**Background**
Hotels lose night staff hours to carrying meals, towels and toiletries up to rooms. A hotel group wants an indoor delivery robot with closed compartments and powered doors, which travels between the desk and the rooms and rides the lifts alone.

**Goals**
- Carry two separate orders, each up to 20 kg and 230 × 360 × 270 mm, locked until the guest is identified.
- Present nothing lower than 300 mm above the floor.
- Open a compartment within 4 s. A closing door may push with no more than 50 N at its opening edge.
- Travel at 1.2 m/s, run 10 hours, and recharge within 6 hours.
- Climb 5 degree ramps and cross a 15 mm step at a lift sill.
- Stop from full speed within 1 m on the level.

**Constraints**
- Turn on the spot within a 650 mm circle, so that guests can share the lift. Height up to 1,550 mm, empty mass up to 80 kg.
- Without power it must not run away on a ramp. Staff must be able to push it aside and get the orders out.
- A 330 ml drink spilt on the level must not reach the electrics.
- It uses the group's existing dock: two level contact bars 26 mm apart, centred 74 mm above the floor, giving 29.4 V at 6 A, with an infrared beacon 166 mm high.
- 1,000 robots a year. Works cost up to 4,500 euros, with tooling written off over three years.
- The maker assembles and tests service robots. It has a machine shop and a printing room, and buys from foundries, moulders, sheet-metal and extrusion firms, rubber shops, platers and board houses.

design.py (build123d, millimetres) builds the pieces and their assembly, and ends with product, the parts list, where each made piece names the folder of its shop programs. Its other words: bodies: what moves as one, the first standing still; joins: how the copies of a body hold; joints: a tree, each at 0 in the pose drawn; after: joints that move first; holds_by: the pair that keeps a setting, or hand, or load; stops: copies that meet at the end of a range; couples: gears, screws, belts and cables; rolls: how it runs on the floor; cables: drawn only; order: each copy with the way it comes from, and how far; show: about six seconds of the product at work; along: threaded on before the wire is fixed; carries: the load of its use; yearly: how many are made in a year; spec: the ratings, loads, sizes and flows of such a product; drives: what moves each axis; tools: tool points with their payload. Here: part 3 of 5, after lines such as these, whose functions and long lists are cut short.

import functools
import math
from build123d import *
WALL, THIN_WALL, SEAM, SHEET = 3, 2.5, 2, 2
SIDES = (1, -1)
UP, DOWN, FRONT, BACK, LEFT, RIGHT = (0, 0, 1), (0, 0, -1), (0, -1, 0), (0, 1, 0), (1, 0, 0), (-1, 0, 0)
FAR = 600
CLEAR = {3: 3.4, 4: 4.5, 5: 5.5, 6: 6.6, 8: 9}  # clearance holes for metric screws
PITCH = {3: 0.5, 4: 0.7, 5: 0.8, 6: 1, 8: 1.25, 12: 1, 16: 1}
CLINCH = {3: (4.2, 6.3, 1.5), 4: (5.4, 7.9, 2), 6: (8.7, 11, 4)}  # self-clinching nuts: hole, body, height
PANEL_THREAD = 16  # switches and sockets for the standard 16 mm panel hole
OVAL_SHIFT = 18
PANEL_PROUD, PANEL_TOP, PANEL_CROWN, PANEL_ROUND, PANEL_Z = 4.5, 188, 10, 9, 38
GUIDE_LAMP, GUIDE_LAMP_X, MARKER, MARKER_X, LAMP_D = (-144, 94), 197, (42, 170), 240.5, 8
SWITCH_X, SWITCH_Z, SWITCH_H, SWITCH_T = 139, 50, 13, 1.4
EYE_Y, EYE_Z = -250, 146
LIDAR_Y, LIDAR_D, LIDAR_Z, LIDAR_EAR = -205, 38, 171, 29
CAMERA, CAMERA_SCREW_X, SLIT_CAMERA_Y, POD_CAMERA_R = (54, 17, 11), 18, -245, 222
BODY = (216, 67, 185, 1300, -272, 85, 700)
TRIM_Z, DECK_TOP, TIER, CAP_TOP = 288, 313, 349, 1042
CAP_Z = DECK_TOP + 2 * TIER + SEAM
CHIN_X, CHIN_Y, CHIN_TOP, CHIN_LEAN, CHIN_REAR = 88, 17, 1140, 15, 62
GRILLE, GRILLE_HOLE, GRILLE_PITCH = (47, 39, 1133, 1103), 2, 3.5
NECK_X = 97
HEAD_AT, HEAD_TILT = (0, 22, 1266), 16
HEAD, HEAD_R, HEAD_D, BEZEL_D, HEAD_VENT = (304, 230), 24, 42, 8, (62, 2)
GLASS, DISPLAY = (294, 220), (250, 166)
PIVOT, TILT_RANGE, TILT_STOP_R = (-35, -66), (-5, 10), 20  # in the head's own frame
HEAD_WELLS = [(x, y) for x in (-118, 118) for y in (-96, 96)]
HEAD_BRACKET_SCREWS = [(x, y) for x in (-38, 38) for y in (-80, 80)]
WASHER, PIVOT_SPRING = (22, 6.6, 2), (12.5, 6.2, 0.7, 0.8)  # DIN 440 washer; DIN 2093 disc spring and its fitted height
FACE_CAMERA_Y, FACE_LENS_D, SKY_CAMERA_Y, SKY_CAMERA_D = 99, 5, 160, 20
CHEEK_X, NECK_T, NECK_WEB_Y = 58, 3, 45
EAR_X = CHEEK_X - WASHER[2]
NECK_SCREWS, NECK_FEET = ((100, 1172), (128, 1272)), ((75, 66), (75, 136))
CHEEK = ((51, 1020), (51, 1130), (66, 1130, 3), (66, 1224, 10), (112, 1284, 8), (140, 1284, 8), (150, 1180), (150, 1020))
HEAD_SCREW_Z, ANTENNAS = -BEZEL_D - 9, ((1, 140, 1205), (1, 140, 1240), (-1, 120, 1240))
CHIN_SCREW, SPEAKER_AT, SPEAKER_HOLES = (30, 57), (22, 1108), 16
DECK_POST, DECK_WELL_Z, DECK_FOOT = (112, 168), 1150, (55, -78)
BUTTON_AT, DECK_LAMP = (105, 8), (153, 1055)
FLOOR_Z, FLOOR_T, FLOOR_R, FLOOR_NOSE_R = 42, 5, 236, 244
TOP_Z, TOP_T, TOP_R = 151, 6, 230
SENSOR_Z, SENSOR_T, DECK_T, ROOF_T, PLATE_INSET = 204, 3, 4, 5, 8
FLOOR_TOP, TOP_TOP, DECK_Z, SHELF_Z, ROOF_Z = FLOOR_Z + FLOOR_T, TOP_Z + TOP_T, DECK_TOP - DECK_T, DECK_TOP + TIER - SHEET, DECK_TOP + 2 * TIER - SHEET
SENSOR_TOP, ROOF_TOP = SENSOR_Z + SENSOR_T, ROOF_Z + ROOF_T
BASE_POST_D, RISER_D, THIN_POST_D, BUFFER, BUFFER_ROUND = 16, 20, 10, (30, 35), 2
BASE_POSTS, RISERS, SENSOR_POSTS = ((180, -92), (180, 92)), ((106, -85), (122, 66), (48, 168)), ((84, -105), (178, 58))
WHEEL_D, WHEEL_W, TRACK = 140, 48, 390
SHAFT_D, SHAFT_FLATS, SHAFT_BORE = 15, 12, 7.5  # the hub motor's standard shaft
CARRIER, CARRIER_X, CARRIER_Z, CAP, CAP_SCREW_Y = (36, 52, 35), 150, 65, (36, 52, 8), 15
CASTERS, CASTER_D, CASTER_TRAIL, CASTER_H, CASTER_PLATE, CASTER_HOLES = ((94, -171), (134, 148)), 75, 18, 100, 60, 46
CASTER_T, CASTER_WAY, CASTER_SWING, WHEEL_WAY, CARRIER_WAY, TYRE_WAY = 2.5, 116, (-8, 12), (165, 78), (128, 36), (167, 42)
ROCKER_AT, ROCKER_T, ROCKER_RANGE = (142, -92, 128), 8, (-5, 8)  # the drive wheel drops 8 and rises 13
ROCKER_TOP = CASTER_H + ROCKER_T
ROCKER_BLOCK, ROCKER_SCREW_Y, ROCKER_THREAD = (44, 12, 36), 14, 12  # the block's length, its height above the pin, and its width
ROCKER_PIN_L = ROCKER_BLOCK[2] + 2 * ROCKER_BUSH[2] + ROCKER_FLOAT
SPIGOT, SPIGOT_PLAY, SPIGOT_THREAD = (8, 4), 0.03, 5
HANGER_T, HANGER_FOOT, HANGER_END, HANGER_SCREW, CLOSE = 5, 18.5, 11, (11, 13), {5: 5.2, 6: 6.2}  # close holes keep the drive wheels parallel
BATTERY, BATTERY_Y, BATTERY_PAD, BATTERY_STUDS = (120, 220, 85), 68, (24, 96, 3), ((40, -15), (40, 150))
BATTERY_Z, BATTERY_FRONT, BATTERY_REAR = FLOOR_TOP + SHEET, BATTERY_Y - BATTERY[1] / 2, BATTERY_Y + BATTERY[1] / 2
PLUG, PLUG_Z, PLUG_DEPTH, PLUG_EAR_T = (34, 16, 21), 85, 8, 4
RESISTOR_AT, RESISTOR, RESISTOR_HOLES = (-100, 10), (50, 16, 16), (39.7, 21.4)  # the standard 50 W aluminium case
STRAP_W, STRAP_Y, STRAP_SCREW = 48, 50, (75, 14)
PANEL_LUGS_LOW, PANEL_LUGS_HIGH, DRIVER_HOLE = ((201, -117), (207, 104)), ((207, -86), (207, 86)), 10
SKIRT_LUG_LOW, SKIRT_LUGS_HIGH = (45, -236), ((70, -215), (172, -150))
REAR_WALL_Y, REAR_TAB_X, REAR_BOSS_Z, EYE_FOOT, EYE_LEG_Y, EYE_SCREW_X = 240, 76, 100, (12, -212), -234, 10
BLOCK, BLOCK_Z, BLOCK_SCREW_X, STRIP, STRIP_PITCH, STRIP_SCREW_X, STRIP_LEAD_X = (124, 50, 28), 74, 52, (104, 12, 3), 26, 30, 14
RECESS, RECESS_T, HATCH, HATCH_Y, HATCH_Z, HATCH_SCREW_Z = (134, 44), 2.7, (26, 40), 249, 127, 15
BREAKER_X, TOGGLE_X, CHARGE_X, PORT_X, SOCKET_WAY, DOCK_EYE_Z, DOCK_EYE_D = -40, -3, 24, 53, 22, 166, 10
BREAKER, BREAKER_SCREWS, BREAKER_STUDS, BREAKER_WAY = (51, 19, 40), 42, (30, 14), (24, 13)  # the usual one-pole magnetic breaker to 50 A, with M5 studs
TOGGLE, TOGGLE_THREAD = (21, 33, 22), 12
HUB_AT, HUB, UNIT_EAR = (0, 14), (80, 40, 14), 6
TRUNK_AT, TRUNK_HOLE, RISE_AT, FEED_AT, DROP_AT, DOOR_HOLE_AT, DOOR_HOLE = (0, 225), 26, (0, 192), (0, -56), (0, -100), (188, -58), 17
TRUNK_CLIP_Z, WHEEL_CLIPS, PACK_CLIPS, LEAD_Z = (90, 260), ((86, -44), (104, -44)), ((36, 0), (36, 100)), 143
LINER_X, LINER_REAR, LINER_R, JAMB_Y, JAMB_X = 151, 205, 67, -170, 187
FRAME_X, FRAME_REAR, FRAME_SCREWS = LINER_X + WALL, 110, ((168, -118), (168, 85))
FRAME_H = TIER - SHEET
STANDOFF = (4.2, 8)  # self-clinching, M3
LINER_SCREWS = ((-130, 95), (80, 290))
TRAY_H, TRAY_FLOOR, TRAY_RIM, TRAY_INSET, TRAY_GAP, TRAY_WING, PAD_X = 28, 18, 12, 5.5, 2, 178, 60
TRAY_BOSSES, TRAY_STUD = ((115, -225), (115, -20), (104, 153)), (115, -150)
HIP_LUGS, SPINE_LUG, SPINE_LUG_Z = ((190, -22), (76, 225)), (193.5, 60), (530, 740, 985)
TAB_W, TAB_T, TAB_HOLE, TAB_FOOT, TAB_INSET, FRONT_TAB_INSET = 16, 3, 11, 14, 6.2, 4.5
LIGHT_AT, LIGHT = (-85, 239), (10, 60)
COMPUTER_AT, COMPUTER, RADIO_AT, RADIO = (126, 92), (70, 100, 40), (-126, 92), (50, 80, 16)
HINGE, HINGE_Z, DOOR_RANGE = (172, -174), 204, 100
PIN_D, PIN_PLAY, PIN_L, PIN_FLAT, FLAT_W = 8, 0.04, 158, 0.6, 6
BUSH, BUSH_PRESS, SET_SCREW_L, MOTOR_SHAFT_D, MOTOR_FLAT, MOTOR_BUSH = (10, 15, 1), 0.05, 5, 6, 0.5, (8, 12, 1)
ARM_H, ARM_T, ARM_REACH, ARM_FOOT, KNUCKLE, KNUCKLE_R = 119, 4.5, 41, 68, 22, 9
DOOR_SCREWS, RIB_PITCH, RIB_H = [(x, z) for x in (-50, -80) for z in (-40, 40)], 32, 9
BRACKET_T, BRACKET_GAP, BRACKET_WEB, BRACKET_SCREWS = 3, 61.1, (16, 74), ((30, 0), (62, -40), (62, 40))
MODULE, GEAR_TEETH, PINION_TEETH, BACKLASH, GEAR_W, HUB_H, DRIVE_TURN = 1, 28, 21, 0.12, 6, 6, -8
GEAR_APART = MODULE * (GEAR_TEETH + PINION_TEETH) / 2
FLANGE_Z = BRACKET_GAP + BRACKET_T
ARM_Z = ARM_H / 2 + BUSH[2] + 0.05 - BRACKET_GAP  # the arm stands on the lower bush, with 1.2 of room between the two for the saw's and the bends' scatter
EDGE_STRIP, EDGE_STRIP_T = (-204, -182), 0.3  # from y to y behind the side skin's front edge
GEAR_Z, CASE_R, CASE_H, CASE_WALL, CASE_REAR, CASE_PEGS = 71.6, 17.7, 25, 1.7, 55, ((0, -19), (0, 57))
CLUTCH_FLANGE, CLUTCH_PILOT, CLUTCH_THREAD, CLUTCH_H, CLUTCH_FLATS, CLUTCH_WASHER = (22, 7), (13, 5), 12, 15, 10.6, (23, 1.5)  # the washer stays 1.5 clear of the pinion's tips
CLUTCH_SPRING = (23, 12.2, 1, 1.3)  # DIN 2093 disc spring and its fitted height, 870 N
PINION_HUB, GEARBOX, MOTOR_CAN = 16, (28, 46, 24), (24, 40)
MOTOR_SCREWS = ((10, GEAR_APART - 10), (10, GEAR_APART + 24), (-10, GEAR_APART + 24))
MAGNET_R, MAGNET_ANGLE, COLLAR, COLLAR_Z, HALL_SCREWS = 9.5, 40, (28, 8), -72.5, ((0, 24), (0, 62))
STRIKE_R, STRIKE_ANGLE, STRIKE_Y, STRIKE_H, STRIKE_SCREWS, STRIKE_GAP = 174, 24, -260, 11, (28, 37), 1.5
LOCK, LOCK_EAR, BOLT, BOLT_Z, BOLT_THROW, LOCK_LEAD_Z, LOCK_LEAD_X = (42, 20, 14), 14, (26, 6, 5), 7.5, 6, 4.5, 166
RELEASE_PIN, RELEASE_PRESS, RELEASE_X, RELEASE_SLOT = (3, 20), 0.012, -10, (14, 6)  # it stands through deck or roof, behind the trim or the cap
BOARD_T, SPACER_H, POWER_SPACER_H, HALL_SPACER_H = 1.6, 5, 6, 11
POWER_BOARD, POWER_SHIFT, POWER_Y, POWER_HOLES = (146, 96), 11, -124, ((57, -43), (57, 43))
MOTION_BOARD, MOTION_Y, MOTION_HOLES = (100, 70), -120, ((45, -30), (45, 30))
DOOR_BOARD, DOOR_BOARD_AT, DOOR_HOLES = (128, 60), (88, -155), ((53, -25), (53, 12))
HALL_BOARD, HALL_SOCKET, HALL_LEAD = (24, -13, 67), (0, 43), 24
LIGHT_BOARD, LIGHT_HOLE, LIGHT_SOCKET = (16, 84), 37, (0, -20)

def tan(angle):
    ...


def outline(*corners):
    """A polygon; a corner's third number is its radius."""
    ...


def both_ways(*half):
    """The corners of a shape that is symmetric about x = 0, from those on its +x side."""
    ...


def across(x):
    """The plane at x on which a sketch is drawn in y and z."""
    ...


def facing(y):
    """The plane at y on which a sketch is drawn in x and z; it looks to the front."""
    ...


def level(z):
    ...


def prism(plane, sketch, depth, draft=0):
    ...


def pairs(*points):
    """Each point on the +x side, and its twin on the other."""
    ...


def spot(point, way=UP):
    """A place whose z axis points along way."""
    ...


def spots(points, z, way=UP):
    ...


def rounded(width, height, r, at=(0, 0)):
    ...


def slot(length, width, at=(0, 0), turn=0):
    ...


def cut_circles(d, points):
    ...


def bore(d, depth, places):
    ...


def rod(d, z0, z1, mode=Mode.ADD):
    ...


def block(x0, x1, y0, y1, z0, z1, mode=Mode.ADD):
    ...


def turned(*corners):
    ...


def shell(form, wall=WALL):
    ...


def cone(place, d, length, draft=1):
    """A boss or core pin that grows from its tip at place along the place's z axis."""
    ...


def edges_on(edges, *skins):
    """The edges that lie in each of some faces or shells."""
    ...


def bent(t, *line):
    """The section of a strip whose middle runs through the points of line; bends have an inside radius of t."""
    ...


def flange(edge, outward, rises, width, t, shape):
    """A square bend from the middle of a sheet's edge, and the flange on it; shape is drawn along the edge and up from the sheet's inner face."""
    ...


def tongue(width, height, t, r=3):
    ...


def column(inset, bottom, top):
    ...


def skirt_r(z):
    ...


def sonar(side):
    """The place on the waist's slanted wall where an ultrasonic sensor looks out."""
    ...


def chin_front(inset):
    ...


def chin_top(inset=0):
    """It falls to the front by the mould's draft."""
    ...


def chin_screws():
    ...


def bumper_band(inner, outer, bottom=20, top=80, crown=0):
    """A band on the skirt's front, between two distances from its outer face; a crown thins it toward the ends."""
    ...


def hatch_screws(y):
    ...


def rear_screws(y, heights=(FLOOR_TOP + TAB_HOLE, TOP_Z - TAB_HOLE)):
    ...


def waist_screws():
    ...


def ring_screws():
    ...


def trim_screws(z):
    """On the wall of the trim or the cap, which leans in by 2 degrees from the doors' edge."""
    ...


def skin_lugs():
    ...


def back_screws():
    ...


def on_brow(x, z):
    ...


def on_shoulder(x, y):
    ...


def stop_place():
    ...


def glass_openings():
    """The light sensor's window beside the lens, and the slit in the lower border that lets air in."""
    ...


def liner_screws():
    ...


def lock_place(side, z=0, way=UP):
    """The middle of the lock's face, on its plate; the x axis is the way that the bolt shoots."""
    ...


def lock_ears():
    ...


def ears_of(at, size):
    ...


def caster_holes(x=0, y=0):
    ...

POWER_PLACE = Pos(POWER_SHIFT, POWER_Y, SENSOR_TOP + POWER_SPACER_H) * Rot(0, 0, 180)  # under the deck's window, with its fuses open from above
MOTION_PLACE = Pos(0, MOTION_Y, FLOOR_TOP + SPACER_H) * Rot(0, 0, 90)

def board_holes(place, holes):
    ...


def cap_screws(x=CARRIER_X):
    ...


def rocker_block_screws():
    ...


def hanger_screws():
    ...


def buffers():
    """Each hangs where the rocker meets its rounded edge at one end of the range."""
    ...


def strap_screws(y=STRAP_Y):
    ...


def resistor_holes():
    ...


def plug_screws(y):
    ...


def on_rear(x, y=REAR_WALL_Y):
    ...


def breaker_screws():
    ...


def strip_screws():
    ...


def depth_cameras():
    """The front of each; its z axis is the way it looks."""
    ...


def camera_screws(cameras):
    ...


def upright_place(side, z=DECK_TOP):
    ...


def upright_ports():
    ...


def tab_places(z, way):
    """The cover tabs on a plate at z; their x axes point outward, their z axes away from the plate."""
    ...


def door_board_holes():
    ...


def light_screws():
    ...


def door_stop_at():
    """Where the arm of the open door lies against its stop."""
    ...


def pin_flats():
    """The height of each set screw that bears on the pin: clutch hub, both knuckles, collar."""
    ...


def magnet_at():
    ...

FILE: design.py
def case_form(inset):
    half = GEARBOX[0] / 2 + 0.5 - inset
    with BuildSketch() as s:
        Circle(CASE_R - inset)
        corner = [(half, CASE_REAR - 10, 1.5), (half - 6, CASE_REAR - 10, 2), (half - 6, CASE_REAR - inset, 1.5)] if inset else [(half, CASE_REAR, 4)]
        add(outline(*both_ways((half, 0), *corner)))
    return prism(Plane.XY, s.sketch, CASE_H - inset, 1)


@functools.cache
def make_gear_case():
    with BuildPart() as p:
        shell(case_form, CASE_WALL)
        fillet(edges_on(p.edges(), Face(level(CASE_H - CASE_WALL))), CASE_WALL / 2)
        for x, y in CASE_PEGS:
            extrude(rounded(5.6, 5.6, 2, (x, y)), amount=CASE_WALL)
            add(cone(spot((x, y, -2.5)), CLEAR[3] - 0.3, 2.5))
        with BuildSketch(level(CASE_H)):
            add(rounded(MODULE * (PINION_TEETH + 3), MODULE * (PINION_TEETH + 3), 1, (0, GEAR_APART)))
        extrude(amount=-2, mode=Mode.SUBTRACT)
        add([cone(at, CLEAR[3], CASE_H) for at in spots(MOTOR_SCREWS[1:], CASE_H, DOWN)], mode=Mode.SUBTRACT)
    return p.part


# ---- Neck and head brackets

HEAD_PLACE = Location(HEAD_AT, (90 - HEAD_TILT, 0, 0))


def in_head(x, y, z):
    return (HEAD_PLACE * Location((x, y, z))).position


def pivot(x, behind=0):
    return in_head(x, PIVOT[0], PIVOT[1] - behind)


def speaker_screws():
    return pairs(*[(SPEAKER_AT[0] + way * SPEAKER_HOLES, SPEAKER_AT[1] + way * SPEAKER_HOLES) for way in SIDES])


def make_neck_bracket():
    t, half, inner = NECK_T, CHEEK_X - NECK_T, NECK_WEB_Y + NECK_T
    low, high, rear, tab = CHEEK[0][1] + 4, CHEEK[1][1], CHEEK[-1][0], chin_top(THIN_WALL + t / 2).origin
    on_tab = lambda y: (y, tab.Z + (y - tab.Y) * tan(1))
    foot = rear - CHEEK[0][0] - 5
    with BuildPart() as p:
        block(0, half, NECK_WEB_Y, inner, low, high)
        extrude(across(0) * bent(t, (inner - t / 2, high - 1), on_tab(inner - t / 2), on_tab(CHIN_REAR + 2)), amount=CHIN_SCREW[0] + 10, dir=LEFT)
        add(flange((half, inner, (low + high) / 2), LEFT, BACK, high - low, t, outline(*both_ways(((high - low) / 2, t), ((high - low) / 2, t + 1)))))
        extrude(across(CHEEK_X) * outline(*CHEEK), amount=t, dir=LEFT)
        add(flange((CHEEK_X + t, rear - foot / 2, CHEEK[0][1]), DOWN, LEFT, foot, t, tongue(foot, 23, t)))
        bore(CLEAR[5], 5, spots(NECK_FEET, ROOF_TOP))
        bore(6.2, 5, [spot(pivot(CHEEK_X), LEFT)])
        bore(CLINCH[6][0], 5, [spot(pivot(CHEEK_X, TILT_STOP_R), LEFT)])
        bore(3, 5, [spot((CHEEK_X, *at), LEFT) for at in NECK_SCREWS])
        bore(3, 7, chin_screws()[:1])
        bore(2 * SPEAKER_HOLES + 2, 3.1, [spot((SPEAKER_AT[0], NECK_WEB_Y, SPEAKER_AT[1]), BACK)])
        bore(3, 3.1, [spot((x, NECK_WEB_Y, z), BACK) for x, z in speaker_screws()[:2]])
        mirror(about=Plane.YZ)
    return p.part


def make_head_bracket():
    t, half, seat = NECK_T, EAR_X - 2 * NECK_T, THIN_WALL - HEAD_D
    with BuildPart() as p:
        with BuildSketch(level(seat)):
            RectangleRounded(2 * half, 2 * HEAD_BRACKET_SCREWS[-1][1] + 18, 6)
            cut_circles(3, HEAD_BRACKET_SCREWS)
            cut_circles(DOOR_HOLE, [(0, PIVOT[0])])
        extrude(amount=t)
        add([flange((side * half, PIVOT[0], seat), (side, 0, 0), DOWN, 28, t, tongue(28, seat - PIVOT[1] + TILT_STOP_R + 9, t, 8)) for side in SIDES])
        with BuildSketch(across(0)):
            with Locations(PIVOT):
                Circle(3.1)
            SlotArc(Edge.make_circle(TILT_STOP_R, Plane((*PIVOT, 0)), -90 + TILT_RANGE[0], -90 + TILT_RANGE[1]), 6.2)
        extrude(amount=FAR, both=True, mode=Mode.SUBTRACT)
    return p.part


# ---- Circuit boards

def board(size, holes, at=(0, 0)):
    with BuildPart() as p:
        with BuildSketch():
            add(rounded(*size, 2, at))
            cut_circles(3.2, holes)
        extrude(amount=BOARD_T)
    return p.part


def make_power_board():
    return board(POWER_BOARD, pairs(*POWER_HOLES), at=(POWER_SHIFT, 0))


def make_motion_board():
    return board(MOTION_BOARD, pairs(*MOTION_HOLES))


def make_door_board():
    return board(DOOR_BOARD, pairs(*DOOR_HOLES))


def make_hall_board():
    width, front, rear = HALL_BOARD
    return board((width, rear - front), HALL_SCREWS, at=(0, (front + rear) / 2))


def make_light_board():
    return board(LIGHT_BOARD, [(0, -LIGHT_HOLE), (0, LIGHT_HOLE)])


# ---- Bought units, modelled to their outer sizes

def make_motor_stator():
    end, shoulder = CARRIER_X - CARRIER[0] / 2 - 1 - TRACK / 2, CARRIER_X + CARRIER[0] / 2 - TRACK / 2
    with BuildPart() as p:
        rod(SHAFT_D, end, shoulder)
        block(-FAR, FAR, -SHAFT_FLATS / 2, SHAFT_FLATS / 2, -FAR, FAR, Mode.INTERSECT)
        turned((0, shoulder), (11, shoulder), (11, -15), (48, -15, 2), (48, 15, 2), (11, 15), (11, 19), (0, 19))
        rod(SHAFT_BORE, end, shoulder, Mode.SUBTRACT)
    return p.part


def make_motor_rotor():
    with BuildPart() as p:
        turned((11.1, -23), (56, -23), (56, 23), (0, 23), (0, 19.2), (11.1, 19.2), (11.1, 16), (49, 16), (49, -16), (11.1, -16))
    return p.part


def make_tyre():
    with BuildPart() as p:
        turned((56, -WHEEL_W / 2), (WHEEL_D / 2, -WHEEL_W / 2, 8), (WHEEL_D / 2, WHEEL_W / 2, 8), (56, WHEEL_W / 2))
    return p.part

def make_caster_plate():
    with BuildPart() as p:
        with BuildSketch(level(CASTER_H)):
            RectangleRounded(CASTER_PLATE, CASTER_PLATE, 7)
            cut_circles(CLEAR[5], caster_holes())
        extrude(amount=-CASTER_T)
        rod(44, CASTER_H - 8, CASTER_H - CASTER_T)
        rod(10.1, CASTER_H - 8, CASTER_H, Mode.SUBTRACT)
        rod(16.2, CASTER_H - 3.1, CASTER_H, Mode.SUBTRACT)
    return p.part


def make_caster_fork():
    axle, crown = (CASTER_TRAIL, CASTER_D / 2), CASTER_H - 8
    leg = outline((-16, crown - 4), (-14, crown - 20), (axle[0] - 8, axle[1] - 8, 6), (axle[0] + 9, axle[1] - 8, 6), (axle[0] + 6, crown - 20), (16, crown - 4))
    with BuildPart() as p:
        turned((0, crown - 8), (22, crown - 8, 2), (22, crown), (5, crown), (5, crown + 5), (8, crown + 5), (8, crown + 7.5), (0, crown + 7.5))
        for x in (12, -14.5):
            extrude(across(x) * leg, amount=CASTER_T, dir=LEFT)
        with Locations(spot((0, *axle), LEFT)):
            Cylinder(4, 33)
    return p.part


def make_caster_wheel():
    with BuildPart() as p:
        turned((4.05, -11.9), (9, -11.9), (9, -11), (CASTER_D / 2, -11, 6), (CASTER_D / 2, 11, 6), (9, 11), (9, 11.9), (4.05, 11.9))
    return p.part


def make_buffer():
    with BuildPart() as p:
        turned((0, -BUFFER[1]), (BUFFER[0] / 2, -BUFFER[1], BUFFER_ROUND), (BUFFER[0] / 2, 0), (3, 0), (3, TOP_T), (0, TOP_T))
    return p.part


def make_battery():
    with BuildPart() as p:
        Box(*BATTERY, align=(Align.CENTER, Align.CENTER, Align.MIN))
        fillet(p.edges(), 5)
        extrude(facing(-BATTERY[1] / 2) * rounded(PLUG[0] + 1, PLUG[1] + 1, 2, (0, PLUG_Z - BATTERY_Z)), amount=-PLUG_DEPTH - 0.5, mode=Mode.SUBTRACT)
        extrude(facing(-BATTERY[1] / 2) * slot(PLUG[0] + 2 * UNIT_EAR + 10, 12, (0, PLUG_Z - BATTERY_Z)), amount=-WALL, mode=Mode.SUBTRACT)  # the socket's flange lies sunk
    return p.part


def make_pack_plug():
    """Its ears lie on the tray's front wall at z = 0, and the pack slides onto its nose."""
    with BuildPart() as p:
        extrude(level(-SHEET - PLUG_DEPTH) * rounded(*PLUG[:2], 2), amount=SHEET + PLUG_DEPTH + PLUG[2])
        chamfer(p.edges().group_by(Axis.Z)[0], 1.5)
        extrude(slot(PLUG[0] + 2 * UNIT_EAR + 10, 12), amount=PLUG_EAR_T)
        bore(CLEAR[3], 5, spots(pairs((PLUG[0] / 2 + UNIT_EAR, 0)), 0))
    return p.part


def make_breaker():
    """z = 0 is the face that lies behind the panel."""
    (apart, length), depth = BREAKER_STUDS, BREAKER[2]
    with BuildPart() as p:
        extrude(rounded(*BREAKER[:2], 1), amount=-depth)
        extrude(facing(0) * outline((-9, 0), (9, 0), (8, 5), (10, 19, 2), (4, 19, 2), (-2, 6), (-8, 4)), amount=5, both=True)
        with Locations(*standing(pairs((apart / 2, 0)), -depth - length / 2)):
            Cylinder(2.5, length)
        bore(3, 6, spots(pairs((BREAKER_SCREWS / 2, 0)), 0))
    return p.part


def make_push_switch():
    """z = 0 is the face that lies behind the panel; its lever points up while the motors brake."""
    with BuildPart() as p:
        extrude(rounded(*TOGGLE[:2], 1), amount=-TOGGLE[2])
        rod(TOGGLE_THREAD, 0, 11)
        add(cone(spot((0, 0, 9), (0, tan(12), 1)), 4, 14, 3))
        with Locations((0, 0, -TOGGLE[2] - 4)), GridLocations(11, 20, 2, 2):
            Box(6.3, 0.8, 8)
    return p.part


def make_charging_socket():
    """z = 0 is the panel's face; the plug's ring screws onto the barrel, which stands free of it."""
    r = PANEL_THREAD / 2
    with BuildPart() as p:
        turned((0, -18), (r - 1.5, -18), (r - 1.5, -12), (r, -12), (r, 0), (9.5, 0), (9.5, 2), (r, 2), (r, 9, 0.5), (r - 1.8, 9), (r - 1.8, 1), (0, 1))
    return p.part


def make_brake_resistor():
    length, width, height = RESISTOR
    with BuildPart() as p:
        extrude(rounded(length, width, 1), amount=height)
        for x, y in resistor_holes():
            extrude(rounded(10, 14, 2, (x, y - math.copysign(3, y))), amount=SHEET)
        with Locations(spot((0, 0, height / 2), LEFT)):
            Cylinder(1.5, length + 20)
        bore(CLEAR[3], 5, spots(resistor_holes(), 0))
    return p.part


def make_touch_glass():
    with BuildPart() as p:
        add(slab(*GLASS, SHEET, HEAD_R - 5))
        bore(FACE_LENS_D, SHEET, spots([(0, FACE_CAMERA_Y)], 0))
        extrude(glass_openings(), amount=-SHEET, mode=Mode.SUBTRACT)
    return p.part


def make_lidar():
    """It hangs head down; z = 0 is the face that its ears lie on."""
    with BuildPart() as p:
        turned((0, LIDAR_Z - SENSOR_TOP), (LIDAR_D / 2, LIDAR_Z - SENSOR_TOP, 3), (LIDAR_D / 2, 0), (23, 0), (23, 26, 2), (0, 26))
        extrude(slot(2 * LIDAR_EAR + 10, 12), amount=3)
        bore(CLEAR[3], 5, spots(pairs((LIDAR_EAR, 0)), 0))
    return p.part


def make_depth_camera():
    with BuildPart() as p:
        extrude(slot(*CAMERA[:2]), amount=-CAMERA[2])
        bore(7, 0.6, spots([(-14, 0), (0, 0), (14, 0)], 0))
        bore(3, 6, spots(pairs((CAMERA_SCREW_X, 0)), -CAMERA[2]))
    return p.part


def make_eye_camera():
    with BuildPart() as p:
        extrude(rounded(2 * EYE_SCREW_X + 10, 14, 2), amount=10)
        rod(12, 10, 15.5)
        bore(3, 6, spots(pairs((EYE_SCREW_X, 0)), 0))
    return p.part


def make_face_camera():
    with BuildPart() as p:
        extrude(rounded(30, 10, 1), amount=-4)
        rod(7.8, 0, 2)
    return p.part


def make_sky_camera():
    r = SKY_CAMERA_D / 2
    with BuildPart() as p:
        turned((0, -20), (r + 3, -20), (r + 3, -THIN_WALL - 0.3), (r, -THIN_WALL - 0.3), (r, 0.05), (r + 2, 0.05), (r + 2, 1.5, 1), (0, 1.5))
    return p.part


def plug_in(d, length):
    """A lamp or sensor that is bonded into a hole of diameter d; z = 0 is its face."""
    with BuildPart() as p:
        rod(d - 0.1, -length, 0)
        chamfer(p.edges().filter_by(GeomType.CIRCLE), 0.4)
    return p.part


def panel_unit(face_d, face_h, length):
    """A switch or socket with a threaded neck; z = 0 is the panel's face."""
    r = PANEL_THREAD / 2
    with BuildPart() as p:
        turned((0, -length), (r - 1.5, -length), (r - 1.5, -12), (r, -12), (r, 0), (face_d / 2, 0), (face_d / 2, face_h, 0.5), (0, face_h))
    return p.part


def make_stop_button():
    with BuildPart() as p:
        turned((0, 0), (7, 0), (7, 9), (15, 9, 1), (15, 20, 4), (0, 21))
    return p.part


def nut(m, across_flats, height):
    with BuildPart() as p:
        with BuildSketch():
            RegularPolygon(across_flats / 2, 6, major_radius=False)
            Circle(m / 2, mode=Mode.SUBTRACT)
        extrude(amount=height)
    return p.part


@functools.cache
def lock_nut(m):
    across_flats, hexagon, height = {4: (7, 3.2, 5), 5: (8, 4.7, 6.2), 6: (10, 5.2, 7)}[m]
    with BuildPart() as p:
        add(nut(m, across_flats, hexagon))
        turned((m / 2, hexagon), (0.47 * across_flats, hexagon), (0.4 * across_flats, height), (m / 2, height))
    return p.part


def stud(m, length):
    with BuildPart() as p:
        turned((0, 0), (m / 2, 0), (m / 2, length - 0.12 * m), (0.38 * m, length), (0, length))
    return p.part


def clinch_nut(m):
    hole, body, height = CLINCH[m]
    with BuildPart() as p:
        turned((m / 2, -0.9), (hole / 2, -0.9), (hole / 2, 0), (body / 2, 0), (body / 2, height), (m / 2, height))
    return p.part


def disc_spring(outer, inner, t, height):
    with BuildPart() as p:
        turned((outer / 2, 0), (outer / 2, t), (inner / 2, height), (inner / 2, height - t))
    return p.part


@functools.cache
def cable_clip(d, reach, foot):
    """Its foot sticks on at y = 0, and the cable runs along z."""
    with BuildPart() as p:
        with BuildSketch():
            with Locations((0, reach / 2)):
                Rectangle(4, reach)
            with Locations((0, reach)):
                Circle(d / 2 + 1.5)
                Circle(d / 2, mode=Mode.SUBTRACT)
                Rectangle(d / 4, d, align=(Align.CENTER, Align.MIN), mode=Mode.SUBTRACT)
        extrude(amount=4, both=True)
        extrude(facing(0) * rounded(foot, foot, 2), amount=-SHEET)
    return p.part


def make_door_pad():
    with BuildPart() as p:
        rod(10, -3, 0)
    return p.part


def make_magnet():
    with BuildPart() as p:
        rod(4, 0, COLLAR[1])
    return p.part


def make_bumper_switch():
    with BuildPart() as p:
        add(bumper_band(0.05, SWITCH_T, SWITCH_Z - SWITCH_H / 2, SWITCH_Z + SWITCH_H / 2))
        block(-SWITCH_X, SWITCH_X, -FAR, 0, 0, FAR, Mode.INTERSECT)
    return p.part


def cased_unit(size, r=4):
    """A boxed module with two ears."""
    with BuildPart() as p:
        extrude(rounded(*size[:2], r), amount=size[2])
        extrude(slot(size[1] + 2 * UNIT_EAR + 10, 12, turn=90), amount=SHEET)
        bore(CLEAR[3], 5, spots(ears_of((0, 0), size), 0))
    return p.part


def make_computer():
    with BuildPart() as p:
        add(cased_unit(COMPUTER))
        with BuildSketch(level(COMPUTER[2])):
            Circle(24)
            Circle(9, mode=Mode.SUBTRACT)
            with GridLocations(6, 0, 10, 1):
                Rectangle(3.5, COMPUTER[1] + 2)
        extrude(amount=-12, mode=Mode.SUBTRACT)
    return p.part


def make_gearmotor():
    """In line with the pin and the pinion; z = 0 is the face that it is screwed on by."""
    width, length, height = GEARBOX
    with BuildPart() as p:
        extrude(rounded(width, length, 3, (0, CASE_REAR - length / 2)), amount=height)
        with Locations(spot((0, CASE_REAR + MOTOR_CAN[1] / 2, height / 2), BACK)):
            Cylinder(MOTOR_CAN[0] / 2 - 0.2, MOTOR_CAN[1])
        bore(MOTOR_SHAFT_D + 0.06, 16, spots([(0, GEAR_APART)], 0))
        bore(3, 8, spots(pairs(*MOTOR_SCREWS[:2]), 0))
    return p.part


def make_gearmotor_shaft():
    """Its long end runs in the hinge bracket's bush, and its shoulder sets the pinion's height."""
    with BuildPart() as p:
        rod(MOTOR_SHAFT_D - 0.02, BRACKET_GAP + 0.2 - GEAR_Z, FLANGE_Z + CASE_H - GEAR_Z + 15.9)
        chamfer(p.edges().sort_by(Axis.Z)[0], 0.4)
        block(MOTOR_SHAFT_D / 2 - MOTOR_FLAT, FAR, -FAR, FAR, GEAR_W, GEAR_W + HUB_H, Mode.SUBTRACT)
        rod(MOTOR_SHAFT_D + 2, GEAR_W + HUB_H, FLANGE_Z + CASE_H - GEAR_Z - 0.2)
    return p.part


def bush(d, hole, flange_d, flange_t, length=BRACKET_T):
    r = (hole + BUSH_PRESS) / 2
    with BuildPart() as p:
        turned((d / 2, -flange_t), (flange_d / 2, -flange_t), (flange_d / 2, 0), (r, 0), (r, length), (d / 2, length))
    return p.part


def make_lock():
    length, width, height = LOCK
    with BuildPart() as p:
        extrude(rounded(length, width, 1, (-length / 2, 0)), amount=height)
        extrude(slot(2 * LOCK_EAR + 8, 8, (-length / 2, 0), 90), amount=SHEET)
        extrude(across(0) * rounded(BOLT[1] + 0.2, BOLT[2] + 0.2, 0.1, (0, BOLT_Z)), amount=-BOLT[0], mode=Mode.SUBTRACT)
        extrude(slot(BOLT_THROW + RELEASE_PIN[0] + 0.4, RELEASE_PIN[0] + 0.4, (RELEASE_X - BOLT_THROW / 2, 0)), amount=BOLT_Z, mode=Mode.SUBTRACT)
        bore(CLEAR[3], 5, spots(lock_ears(), 0))
    return p.part


def make_lock_bolt():
    """A closing door rides over its bevel."""
    length, width, height = BOLT
    with BuildPart() as p:
        extrude(outline((BOLT_THROW - length, -width / 2), (BOLT_THROW, -width / 2), (BOLT_THROW, 1 - width / 2), (1, width / 2), (BOLT_THROW - length, width / 2)), amount=height / 2, both=True)
        bore(RELEASE_PIN[0] - RELEASE_PRESS, height, spots([(RELEASE_X, 0)], 0))
    return p.part


def make_release_pin():
    """A finger draws the bolt by it; the leaf then pulls open against its clutch."""
    with BuildPart() as p:
        rod(RELEASE_PIN[0], 0, -RELEASE_PIN[1])
        chamfer(p.edges().filter_by(GeomType.CIRCLE), 0.3)
    return p.part


def make_edge_strip():
    """It feels a finger on the skin, in the gap that the open leaf leaves at its hinge."""
    half = (CAP_Z - DECK_TOP) / 2 - 8
    with BuildPart() as p:
        add(column(THIN_WALL + 0.02, -half, half) - column(THIN_WALL + EDGE_STRIP_T, -FAR, FAR))
        block(0, FAR, *EDGE_STRIP, -FAR, FAR, Mode.INTERSECT)
    return p.part


def make_speaker():
    with BuildPart() as p:
        extrude(rounded(2 * SPEAKER_HOLES + 8, 2 * SPEAKER_HOLES + 8, 4), amount=3)
        turned((0, 3), (17, 3), (12, 10), (12, 20), (0, 20))
        with BuildPart(mode=Mode.SUBTRACT):
            turned((0, 0), (16, 0), (5, 6), (0, 4))
        bore(CLEAR[3], 4, spots([(a * SPEAKER_HOLES, b * SPEAKER_HOLES) for a in SIDES for b in SIDES], 0))
    return p.part


def slab(width, height, t, r=1):
    with BuildPart() as p:
        extrude(rounded(width, height, r), amount=-t)
    return p.part


def grommet(hole, t):
    r = hole / 2
    with BuildPart() as p:
        turned((r - 2.5, -2, 0.8), (r + 1.2, -2, 0.8), (r + 1.2, 0), (r, 0), (r, t), (r + 1.5, t), (r + 1.5, t + 2, 0.8), (r - 2.5, t + 2, 0.8))
    return p.part


HEADS = {"ISO4762": {3: (5.5, 3), 4: (7, 4), 5: (8.5, 5), 6: (10, 6)}, "ISO7380": {3: (5.7, 1.65), 4: (7.6, 2.2), 5: (9.5, 2.75), 6: (10.5, 3.3), 8: (14, 4.4)},
         "TAPPING": {2.9: (5.5, 2.4), 3.5: (6.6, 2.9)}, "ISO10642": {3: (6.72, 1.86)}, "flanged": {5: (11.8, 2.75)}}


@functools.cache
def screw(standard, d, length):
    across_head, height = HEADS.get(standard, {}).get(d, (d, 0))
    r, head = d / 2, across_head / 2
    side = {"ISO4762": [(r, 0), (head, 0), (head, height), (0, height)],
            "ISO7380": [(r, 0), (head, 0), (head, 0.2 * height), (0.8 * head, 0.62 * height), (0.42 * head, height), (0, height)],
            "flanged": [(r, 0), (head, 0), (head, 0.36 * height), (0.72 * head, 0.36 * height), (0.36 * head, height), (0, height)],
            "TAPPING": [(r, 0), (head, 0), (head, 0.55 * height), (0.65 * head, height), (0, height)],
            "ISO10642": [(r, -height), (head, 0), (0, 0)], "ISO4026": [(r, 0), (0, 0)]}[standard]
    with BuildPart() as p:
        turned((0, -length), (0.8 * r, -length), (r, 0.2 * r - length), *side)
        with BuildSketch(level(side[-1][1])):
            RegularPolygon(0.32 * d, 6, major_radius=standard == "ISO4026")
        extrude(amount=-0.35 * d, mode=Mode.SUBTRACT)
    return p.part


# ---- Where the copies stand. Left comes before right, and the lower tier before the upper.

HERE = Location()
TIERS = (DECK_TOP, DECK_TOP + TIER)
DOORS = [(side, z) for z in TIERS for side in SIDES]
DOOR_NAMES = [f"{tier} {hand}" for tier in ("lower", "upper") for hand in ("left", "right")]
FLIP = Rot(0, 180, 0)


def lifted(*heights):
    return [Pos(0, 0, z) for z in heights]


def standing(points, z):
    return [Pos(x, y, z) for x, y in points]


def sideways(x, points):
    """Places at x on both sides, looking outward; the points are (y, z)."""
    return [Plane((side * x, y, z), (0, side, 0), (side, 0, 0)).location for side in SIDES for y, z in points]


def in_tiers(places):
    return [tier * at for tier in lifted(*TIERS) for at in places]


def hinge(side, z, turn=0):
    return Pos(side * HINGE[0], HINGE[1], z + HINGE_Z) * Rot(0, 0, side * turn)


def on_hinges(points, way=UP, turn=0):
    """Places on each of the four hinges, from points (x, y, z) on a left one."""
    return [hinge(side, z, turn) * spot((side * p[0], *p[1:]), (side * way[0], *way[1:])) for side, z in DOORS for p in points]


def on_head(places):
    return [HEAD_PLACE * at for at in places]


def pad_place(side):
    centre, r = Vector(0, BODY[4] + BODY[6]), BODY[6] - TRAY_INSET - TRAY_H / 2 * tan(1)
    out = Vector(side * PAD_X, -math.sqrt(r * r - PAD_X ** 2)).normalized()
    return spot(centre + out * r + Vector(0, 0, TRAY_H / 2), -out - Vector(0, 0, tan(1)))


WHEELS = sideways(TRACK / 2, [(0, WHEEL_D / 2)])
POWER_BOARD_HOLES, MOTION_BOARD_HOLES = board_holes(POWER_PLACE, POWER_HOLES), board_holes(MOTION_PLACE, MOTION_HOLES)
ROCKER_PIVOTS = [Plane(at, BACK, LEFT).location for at in pairs(ROCKER_AT)]
ROCKER_ENDS = [Pos(*at) * Rot(0, 0, turn) for at in pairs(ROCKER_AT) for turn in (0, 180)]
REAR_TABS = [Plane((x, REAR_WALL_Y - SHEET, z), BACK, way).location for z, way in ((FLOOR_TOP, UP), (TOP_Z, DOWN)) for x, in pairs((REAR_TAB_X,))]
CONTACTS = Plane((0, REAR_WALL_Y, BLOCK_Z), RIGHT, BACK).location
PANEL_PLACES = [on_rear(CHARGE_X, HATCH_Y), on_rear(PORT_X), on_shoulder(*BUTTON_AT).location, stop_place()]
BREAKER_PLACE, TOGGLE_PLACE = on_rear(BREAKER_X, REAR_WALL_Y - SHEET), on_rear(TOGGLE_X, REAR_WALL_Y - SHEET)
TABS = [*tab_places(DECK_Z, DOWN), *tab_places(ROOF_TOP, UP)]
TRAYS = [*lifted(*TIERS), Pos(0, 0, ROOF_Z) * FLIP]
LOCKS = [lock_place(side, z, way) for z, way in ((DECK_TOP, UP), (ROOF_Z, DOWN)) for side in SIDES]
BOLTS = [Plane((at * Pos(0, 0, BOLT_Z)).position, Plane(at).x_dir, (0, 0, side)).location for at, (side, _) in zip(LOCKS, DOORS)]
STRIKES = [Pos(0, STRIKE_Y, at.position.Z) * (HERE if side > 0 else FLIP) for at, (side, _) in zip(BOLTS, DOORS)]
DOCK_EYE = spot((0, OVAL_SHIFT + skirt_r(DOCK_EYE_Z) + PANEL_PROUD, DOCK_EYE_Z), BACK)
PLUG_PLACE, RESISTOR_PLACE = Plane((0, BATTERY_FRONT - SHEET, PLUG_Z), LEFT, FRONT).location, Pos(*RESISTOR_AT, SENSOR_TOP)
PINIONS = [hinge(side, z, DRIVE_TURN) * Pos(0, GEAR_APART, GEAR_Z) * Rot(0, 0, 90 + side * DRIVE_TURN * GEAR_TEETH / PINION_TEETH) for side, z in DOORS]
DOOR_GEARS = [hinge(*door) * Pos(0, 0, GEAR_Z) * Rot(0, 0, 90) for door in DOORS]
HALL_Z, LIGHT_X = -FLANGE_Z - HALL_SPACER_H - BOARD_T, FRAME_X + STANDOFF[1] + BOARD_T
EAR_IN, WASHER_T = EAR_X - NECK_T, WASHER[2]
GRILLE_PLACE = chin_front(THIN_WALL + 1).location * Pos(0, ((GRILLE[2] - GRILLE[3]) / 2 + 8) / chin_front(0).y_dir.Z + 0.6, 0)
FACING = Plane(HEAD_PLACE).z_dir
PIVOT_AT, TILT_STOP_AT = [tuple(pivot(0))[1:]], [tuple(pivot(0, TILT_STOP_R))[1:]]

PLACES = {
    "Base post": standing(pairs(*BASE_POSTS), FLOOR_TOP),
    "Rocker": [Pos(0, 0, CASTER_H), Pos(0, 0, ROCKER_TOP) * FLIP],
    "Rocker block": [at * Pos(0, 0, -ROCKER_BLOCK[2] / 2) for at in ROCKER_PIVOTS],
    "Rocker bush": [at * spot((ROCKER_BLOCK[2] / 2, 0, 0), RIGHT) for at in ROCKER_ENDS],
    "Rocker pin": [at * Pos(0, 0, -ROCKER_PIN_L / 2) for at in ROCKER_PIVOTS],
    "Rocker hanger": [at * Pos(ROCKER_PIN_L / 2, 0, TOP_Z - ROCKER_AT[2]) for at in ROCKER_ENDS],
    "Carrier": standing(pairs((CARRIER_X, 0)), CARRIER_Z),
    "Shaft cap": standing(pairs((CARRIER_X, 0)), (WHEEL_D - SHAFT_FLATS) / 2 - CAP[2]),
    "Motor stator": WHEELS, "Motor rotor": WHEELS, "Tyre": WHEELS,
    "Buffer": standing(pairs(*buffers()), TOP_Z),
    "Caster spacer": standing(pairs(CASTERS[1]), CASTER_H),
    "Caster plate": standing(pairs(*CASTERS), 0),
    "Caster fork": standing(pairs(*CASTERS), 0),
    "Caster wheel": [spot((x, y + CASTER_TRAIL, CASTER_D / 2), LEFT) for x, y in pairs(*CASTERS)],
    "Battery tray stud": spots(pairs(*BATTERY_STUDS), BATTERY_Z, DOWN),
    "Battery tray nut": spots(pairs(*BATTERY_STUDS), FLOOR_Z, DOWN),
    "Battery pad": [Plane((0, STRAP_Y, BATTERY_Z + BATTERY[2] - 1), BACK, UP).location, Plane((0, BATTERY_REAR - 1, BATTERY_Z + BATTERY_PAD[0] / 2 + 4), UP, BACK).location],
    "Rear tab": REAR_TABS,
    "Power board spacer": standing(POWER_BOARD_HOLES, SENSOR_TOP),
    "Base board spacer": standing(MOTION_BOARD_HOLES, FLOOR_TOP),
    "Dock strip": [CONTACTS * Pos(0, way * STRIP_PITCH / 2, BLOCK[2]) for way in SIDES],
    "Panel nut": [at * Pos(0, 0, -t) * FLIP for at, t in zip(PANEL_PLACES, (RECESS_T, SHEET, WALL, THIN_WALL))],
    "Riser": standing(pairs(*RISERS), TOP_TOP),
    "Sensor post": standing(pairs(*SENSOR_POSTS), TOP_TOP),
    "Top plate grommet": standing([RISE_AT, FEED_AT, DROP_AT], TOP_Z),
    "Sensor grommet": standing([RISE_AT, FEED_AT], SENSOR_Z),
    "Small shelf grommet": standing(pairs(DOOR_HOLE_AT), SHELF_Z),
    "Small roof grommet": standing(pairs(DOOR_HOLE_AT), ROOF_Z),
    "Lead clip": [Plane((x, y, TOP_Z), LEFT, BACK).location for x, y in [*pairs(*WHEEL_CLIPS), *PACK_CLIPS]],
    "Trunk clip": in_tiers([Pos(0, LINER_REAR + WALL, z) for z in TRUNK_CLIP_Z]),
    "Guide lamp": sideways(GUIDE_LAMP_X + WALL, [GUIDE_LAMP]),
    "Marker lamp": sideways(MARKER_X, [MARKER]),
    "Deck lamp": [on_brow(*at).location for at in pairs(DECK_LAMP)],
    "Deck light": [on_brow(side * DECK_LAMP[0], DECK_LAMP[1]).offset(1).location * (HERE if side > 0 else FLIP) for side in SIDES],
    "Sonar": [sonar(side) * Pos(0, 0, 0.3) for side in SIDES],
    "Depth camera": [camera.location for camera in depth_cameras()],
    "Upright": [upright_place(side) for side in SIDES],
    "Cover tab": TABS,
    "Tier frame left": lifted(*TIERS), "Tier frame right": lifted(*TIERS), "Liner": lifted(*TIERS),
    "Tray": TRAYS,
    "Door pad": in_tiers([pad_place(side) for side in SIDES]),
    "Tier lens": in_tiers(sideways(LINER_X, [LIGHT_AT])),
    "Light board": in_tiers([at * FLIP for at in sideways(LIGHT_X, [LIGHT_AT])]),
    "Standoff": in_tiers(sideways(FRAME_X, light_screws())),
    "Door left": lifted(*[z + SEAM for z in TIERS]), "Door right": lifted(*[z + SEAM for z in TIERS]),
    "Hinge bracket left": [hinge(1, z) for z in TIERS], "Hinge bracket right": [hinge(-1, z) for z in TIERS],
    "Frame nut": in_tiers(spots(pairs(*FRAME_SCREWS), FRAME_H - SHEET, DOWN)),
    "Liner nut": in_tiers(sideways(FRAME_X + SHEET, LINER_SCREWS)),
    "Tray stud": [at for z in (DECK_Z, SHELF_Z) for at in standing(pairs(TRAY_STUD), z)],
    "Lock": LOCKS, "Lock bolt": BOLTS, "Strike": STRIKES,
    "Release pin": [at * Pos(RELEASE_X, 0, BOLT_Z + BOLT[2] / 2) for at in LOCKS],
    "Edge strip": [Pos(0, 0, (DECK_TOP + CAP_Z) / 2) * turn for turn in (HERE, FLIP)],
    "Hinge stud": on_hinges([(FRAME_X - HINGE[0], y, z) for y, z in BRACKET_SCREWS], LEFT),
    "Hinge nut": on_hinges([(FRAME_X + SHEET + BRACKET_T - HINGE[0], y, z) for y, z in BRACKET_SCREWS], LEFT),
    "Hinge bush": [hinge(*door) * spot((0, 0, way * BRACKET_GAP), (0, 0, way)) for door in DOORS for way in SIDES],
    "Motor bush": on_hinges([(0, GEAR_APART, FLANGE_Z)], DOWN, DRIVE_TURN),
    "Hinge arm": [hinge(side, z + ARM_Z) * (HERE if side > 0 else FLIP) for side, z in DOORS],
    "Hinge pin": [hinge(*door) for door in DOORS],
    "Door stop": on_hinges([(*door_stop_at(), -BRACKET_GAP)]),
    "Clutch washer": [at * Pos(0, 0, GEAR_W) for at in DOOR_GEARS],
    "Clutch spring": [at * Pos(0, 0, GEAR_W + CLUTCH_WASHER[1]) for at in DOOR_GEARS],
    "Clutch nut": [at * Pos(0, 0, GEAR_W + CLUTCH_WASHER[1] + CLUTCH_SPRING[3]) for at in DOOR_GEARS],
    "Clutch hub": DOOR_GEARS, "Door gear": DOOR_GEARS, "Pinion": PINIONS, "Gearmotor shaft": PINIONS,
    "Gear case": [hinge(*door, DRIVE_TURN) * Pos(0, 0, FLANGE_Z) for door in DOORS],
    "Gearmotor": [hinge(*door, DRIVE_TURN) * Pos(0, 0, FLANGE_Z + CASE_H) for door in DOORS],
    "Magnet collar": [hinge(side, z) * Pos(0, 0, pin_flats()[-1]) * (HERE if side > 0 else FLIP) for side, z in DOORS],
    "Magnet": on_hinges([(*magnet_at(), COLLAR_Z)]),
    "Hall board": [hinge(*door, DRIVE_TURN) * Pos(0, 0, HALL_Z) for door in DOORS],
    "Hall board spacer": on_hinges([(*at, HALL_Z + BOARD_T) for at in HALL_SCREWS], UP, DRIVE_TURN),
    "Door board": standing(pairs(DOOR_BOARD_AT), ROOF_TOP + SPACER_H),
    "Door board spacer": standing(door_board_holes(), ROOF_TOP),
    "Deck post": standing(pairs(DECK_POST), ROOF_TOP),
    "Speaker": [Plane((x, NECK_WEB_Y + NECK_T, z), LEFT, BACK).location for x, z in pairs(SPEAKER_AT)],
    "Antenna": [Plane((side * (NECK_X - THIN_WALL), y, z), BACK, (side, 0, 0)).location for side, y, z in ANTENNAS],
    "Outer friction washer": sideways(EAR_X, PIVOT_AT),
    "Inner friction washer": sideways(EAR_IN - WASHER_T, PIVOT_AT),
    "Pivot washer": sideways(EAR_IN - 2 * WASHER_T, PIVOT_AT),
    "Pivot spring": [at * FLIP for at in sideways(EAR_IN - 2 * WASHER_T, PIVOT_AT)],
    "Pivot nut": [at * FLIP for at in sideways(EAR_IN - 2 * WASHER_T - PIVOT_SPRING[3], PIVOT_AT)],
    "Tilt stop nut": sideways(CHEEK_X + NECK_T, TILT_STOP_AT),
}

CAP_HEAD, BUTTON, FLANGED, SUNK, GRUB, TAPPING = "ISO4762", "ISO7380", "flanged", "ISO10642", "ISO4026", "TAPPING"
GRUB_R = PIN_D / 2 - PIN_FLAT + SET_SCREW_L
SCREWS = {  # standard, diameter, length, places; screws in metal and the clutch nuts go in with thread-locker
    "Floor screw": (BUTTON, 6, 16, spots(pairs(*BASE_POSTS), FLOOR_Z, DOWN)),
    "Top plate screw": (BUTTON, 6, 16, spots(pairs(*BASE_POSTS), TOP_TOP)),
    "Rocker pin screw": (FLANGED, SPIGOT_THREAD, 12, [at * spot((ROCKER_PIN_L / 2 + HANGER_T, 0, 0), LEFT) for at in ROCKER_ENDS]),
    "Rocker block screw": (CAP_HEAD, 6, 16, spots(pairs(*rocker_block_screws()), CASTER_H, DOWN)),
    "Hanger screw": (BUTTON, 5, 12, spots(pairs(*hanger_screws()), TOP_TOP)),
    "Plug screw": (BUTTON, 3, 8, plug_screws(BATTERY_FRONT - SHEET - PLUG_EAR_T)),
    "Resistor screw": (BUTTON, 3, 6, [RESISTOR_PLACE * at for at in spots(resistor_holes(), SHEET)]),
    "Shaft cap screw": (CAP_HEAD, 6, 50, spots(pairs(*cap_screws()), (WHEEL_D - SHAFT_FLATS) / 2 - CAP[2], DOWN)),
    "Front caster screw": (CAP_HEAD, 5, 10, spots(pairs(*caster_holes(*CASTERS[0])), CASTER_H - CASTER_T, DOWN)),
    "Caster screw": (CAP_HEAD, 5, 60, spots(pairs(*caster_holes(*CASTERS[1])), CASTER_H - CASTER_T, DOWN)),
    "Strap screw": (BUTTON, 5, 8, spots(strap_screws(), FLOOR_TOP + SHEET)),
    "Power board screw": (CAP_HEAD, 3, 10, spots(POWER_BOARD_HOLES, SENSOR_TOP + POWER_SPACER_H + BOARD_T)),
    "Base board screw": (CAP_HEAD, 3, 10, spots(MOTION_BOARD_HOLES, FLOOR_TOP + SPACER_H + BOARD_T)),
    "Rear tab screw": (BUTTON, 4, 8, [at * Pos(-TAB_FOOT, 0, TAB_T) for at in REAR_TABS]),
    "Rear bracket screw": (TAPPING, 2.9, 9.5, [at * FLIP for at in rear_screws(REAR_WALL_Y - SHEET, [REAR_BOSS_Z])]),
    "Breaker screw": (BUTTON, 3, 6, breaker_screws()),
    "Strip screw": (CAP_HEAD, 3, 6, [CONTACTS * at for at in spots(strip_screws(), BLOCK[2] - WALL, DOWN)]),
    "Contact block screw": (TAPPING, 3.5, 16, [CONTACTS * at for at in spots(pairs((BLOCK_SCREW_X, 0)), -SHEET, DOWN)]),
    "Hatch screw": (TAPPING, 2.9, 9.5, hatch_screws(HATCH_Y + SHEET)),
    "Eye bracket screw": (BUTTON, 3, 6, spots(pairs(EYE_FOOT), TOP_TOP + SHEET)),

    "Eye camera screw": (BUTTON, 3, 6, [spot((x, EYE_LEG_Y + SHEET, z), BACK) for x, z in pairs((EYE_SCREW_X, EYE_Z))]),
    "Skirt screw": (BUTTON, 4, 8, spots(pairs(SKIRT_LUG_LOW), FLOOR_Z - WALL, DOWN) + spots(pairs(*SKIRT_LUGS_HIGH), TOP_Z - WALL, DOWN)),
    "Rear cover screw": (CAP_HEAD, 3, 10, rear_screws(REAR_WALL_Y + THIN_WALL)),
    "Side panel screw": (BUTTON, 4, 8, spots(pairs(*PANEL_LUGS_LOW), FLOOR_Z - WALL, DOWN) + spots(pairs(*PANEL_LUGS_HIGH), TOP_Z - WALL, DOWN)),
    "Sensor post screw": (BUTTON, 4, 12, spots(pairs(*SENSOR_POSTS), TOP_Z, DOWN)),
    "Sensor plate screw": (BUTTON, 4, 10, spots(pairs(*SENSOR_POSTS), SENSOR_TOP)),
    "Waist screw": (BUTTON, 3, 6, waist_screws()),
    "Lidar screw": (BUTTON, 3, 6, spots(pairs((LIDAR_EAR, LIDAR_Y)), SENSOR_TOP + 3)),
    "Hub screw": (BUTTON, 3, 6, spots(ears_of(HUB_AT, HUB), SENSOR_TOP + SHEET)),
    "Camera screw": (BUTTON, 3, 8, camera_screws(depth_cameras())),
    "Ring screw": (SUNK, 3, 8, ring_screws()),
    "Riser screw": (BUTTON, 8, 20, spots(pairs(*RISERS), TOP_Z, DOWN)),
    "Deck screw": (BUTTON, 8, 20, spots(pairs(*RISERS), DECK_TOP)),
    "Upright screw": (CAP_HEAD, 6, 20, spots(upright_ports(), DECK_Z, DOWN) + spots(upright_ports(), ROOF_TOP)),
    "Tab screw": (BUTTON, 4, 8, [at * Pos(-TAB_FOOT, 0, TAB_T) for at in TABS]),
    "Frame screw": (BUTTON, 4, 10, [at for z in (TIERS[0] + SHEET, TIERS[1] + SHEET, ROOF_TOP) for at in spots(pairs(*FRAME_SCREWS), z)]),
    "Liner screw": (SUNK, 3, 8, in_tiers(liner_screws())),
    "Light board screw": (BUTTON, 3, 6, in_tiers(sideways(LIGHT_X, light_screws()))),
    "Tray screw": (TAPPING, 3.5, 16, spots(pairs(*TRAY_BOSSES), ROOF_TOP)),
    "Lock screw": (BUTTON, 3, 6, [lock * at for lock in LOCKS for at in spots(lock_ears(), SHEET)]),
    "Strike screw": (TAPPING, 2.9, 9.5, [strike * spot((x, SHEET, 0), BACK) for strike in STRIKES for x in STRIKE_SCREWS]),
    "Skin screw": (BUTTON, 4, 6, [spot((x, JAMB_Y - WALL, z), FRONT) for x, z in pairs(*skin_lugs())]),
    "Door stop screw": (BUTTON, 3, 8, [hinge(side, z) * spot((side * door_stop_at()[0], door_stop_at()[1], way * FLANGE_Z), (0, 0, way)) for side, z in DOORS for way in SIDES]),
    "Arm set screw": (GRUB, 4, SET_SCREW_L, on_hinges([(0, GRUB_R, z) for z in pin_flats()[1:3]], BACK)),
    "Clutch set screw": (GRUB, 4, SET_SCREW_L, on_hinges([(0, GRUB_R, pin_flats()[0])], BACK)),
    "Collar set screw": (GRUB, 4, SET_SCREW_L, on_hinges([(0, GRUB_R, pin_flats()[-1])], BACK)),
    "Pinion set screw": (GRUB, 4, SET_SCREW_L, [at * spot((MOTOR_SHAFT_D / 2 - MOTOR_FLAT + SET_SCREW_L, 0, GEAR_W + HUB_H / 2), LEFT) for at in PINIONS]),
    "Gearmotor screw": (CAP_HEAD, 3, 35, on_hinges([(*at, BRACKET_GAP) for at in MOTOR_SCREWS], DOWN, DRIVE_TURN)),
    "Hall board screw": (BUTTON, 3, 16, on_hinges([(*at, HALL_Z) for at in HALL_SCREWS], DOWN, DRIVE_TURN)),
    "Door screw": (TAPPING, 3.5, 16, on_hinges([(x, ARM_T - ARM_FOOT, z + ARM_Z) for x, z in DOOR_SCREWS], BACK)),
    "Back panel screw": (SUNK, 3, 10, back_screws()),
    "Hip cover screw": (BUTTON, 4, 8, spots(pairs(*HIP_LUGS), DECK_TOP + WALL)),
    "Spine cover screw": (BUTTON, 4, 8, [spot((x, y - WALL, z), FRONT) for x, y in pairs(SPINE_LUG) for z in SPINE_LUG_Z]),
    "Trim screw": (SUNK, 3, 10, trim_screws(DECK_Z - TAB_HOLE)),
    "Cap screw": (SUNK, 3, 10, trim_screws(ROOF_TOP + TAB_HOLE)),
    "Door board screw": (CAP_HEAD, 3, 10, spots(door_board_holes(), ROOF_TOP + SPACER_H + BOARD_T)),
    "Module screw": (BUTTON, 3, 6, spots(ears_of(COMPUTER_AT, COMPUTER) + ears_of(RADIO_AT, RADIO), ROOF_TOP + SHEET)),
    "Deck post screw": (BUTTON, 4, 12, spots(pairs(DECK_POST), ROOF_Z, DOWN)),
    "Shoulder screw": (BUTTON, 4, 10, spots(pairs(DECK_POST), DECK_WELL_Z)),
    "Shoulder foot screw": (BUTTON, 4, 8, spots(pairs(DECK_FOOT), ROOF_TOP + WALL)),
    "Neck foot screw": (CAP_HEAD, 5, 8, spots(pairs(*NECK_FEET), ROOF_TOP + NECK_T)),
    "Speaker screw": (BUTTON, 3, 6, [spot((x, NECK_WEB_Y + NECK_T + 3, z), BACK) for x, z in speaker_screws()]),
    "Chin screw": (BUTTON, 3, 6, chin_screws()),
    "Neck shell screw": (BUTTON, 3, 6, sideways(CHEEK_X + NECK_T + THIN_WALL, NECK_SCREWS)),
    "Pivot screw": (CAP_HEAD, 6, 22, sideways(CHEEK_X + NECK_T, PIVOT_AT)),
    "Tilt stop screw": (CAP_HEAD, 6, 12, sideways(CHEEK_X + NECK_T + CLINCH[6][2], TILT_STOP_AT)),
    "Head bracket screw": (BUTTON, 3, 6, on_head(spots(HEAD_BRACKET_SCREWS, -HEAD_D, DOWN))),
    "Head screw": (TAPPING, 2.9, 9.5, on_head(spots(HEAD_WELLS, HEAD_SCREW_Z, DOWN))),
}
PLACES.update({name: entry[3] for name, entry in SCREWS.items()})


def fastener(name):
    return screw(*SCREWS[name][:3])


# ---- Helpers of the product's description

def copies(*names, part=0, of=1):
    """The names of the copies of some pieces, or of one equal share of each."""
    counts = {name: len(PLACES.get(name, [HERE])) // of for name in names}
    return [f"{name}-{part * n + k + 1}" for name, n in counts.items() for k in range(n)]


def joined(first, second, how):
    """Joins each copy of the second piece to the copy of the first that it belongs to."""
    a, b = copies(*first) if isinstance(first, tuple) else copies(first), copies(second)
    return [[a[k * len(a) // len(b)], copy, how] for k, copy in enumerate(b)]


def made(material, finish, *names):
    return {name: {"folder": name.lower().replace(" ", "_"), "material": material, "finish": finish} for name in names}


def bought(what, finish, material, grams, threads=()):
    return {"bought": what, "finish": finish, "material": material, "grams": grams, **({"threads": list(threads)} if threads else {})}


def thread(male, m, at, z0, z1):
    return {"male": male, "d": m, "pitch": PITCH[m], "from": [*at, z0], "to": [*at, z1]}


def xyz(v):
    return [round(c, 4) for c in Vector(v)]


def put(way, travel, *names, part=0, of=1):
    return [{"put": copies(*names, part=part, of=of), "from": xyz(way), "travel": travel}]


def along(name, part=0, of=1, way=1, travel=None):
    """Puts copies in along their own z axes, as screws go in: one step for each direction."""
    steps = {}
    for copy in copies(name, part=part, of=of):
        axis = Plane(PLACES[name][int(copy.split("-")[-1]) - 1]).z_dir * way
        steps.setdefault(tuple(xyz(axis)), []).append(copy)
    return [{"put": names, "from": list(axis), "travel": travel or SCREWS[name][2] + 5} for axis, names in steps.items()]


def start(*names, part=0, of=1):
    return [{"put": copies(*names, part=part, of=of)}]


def group(name, way, travel, *steps):
    return [{"group": name, "steps": [step for some in steps for step in some]}, {"put": ["@" + name], "from": xyz(way), "travel": travel}]


def rocker_steps(k):
    """It is built on the bench, and screwed under the top plate by its hangers."""
    one, hand, ends = {"part": k, "of": 2}, ("left", "right")[k], ((2 * k, LEFT), (2 * k + 1, RIGHT))
    pivot = group(f"{hand} pivot", UP, 20, start("Rocker block", **one), along("Rocker bush", way=-1, travel=20, **one), put(LEFT, 55, "Rocker pin", **one),
                  *[put(way, 30, "Rocker hanger", part=n, of=4) for n, way in ends], along("Rocker pin screw", **one))
    return [*group(f"{hand} rocker", DOWN, 50, start("Rocker", **one), pivot, along("Rocker block screw", **one),
                   put(DOWN, 15, "Caster plate", "Caster fork", "Caster wheel", part=2 * k, of=4), along("Front caster screw", **one), put(DOWN, 15, "Carrier", **one),
                   put(DOWN, 110, "Motor stator", "Motor rotor", "Tyre", **one), put(DOWN, 20, "Shaft cap", **one), along("Shaft cap screw", **one)),
            *along("Hanger screw", **one)]


def side_panel_steps(k):
    hand, out, one = ("left", "right")[k], Vector(SIDES[k], 0, 0), {"part": k, "of": 2}
    return group(f"{hand} side panel", out, 140, start(f"Side panel {hand}"), put(-out, 110, f"Light guide {hand}"), put(-out, 80, "Guide lamp", **one), put(out, 25, "Marker lamp", **one))
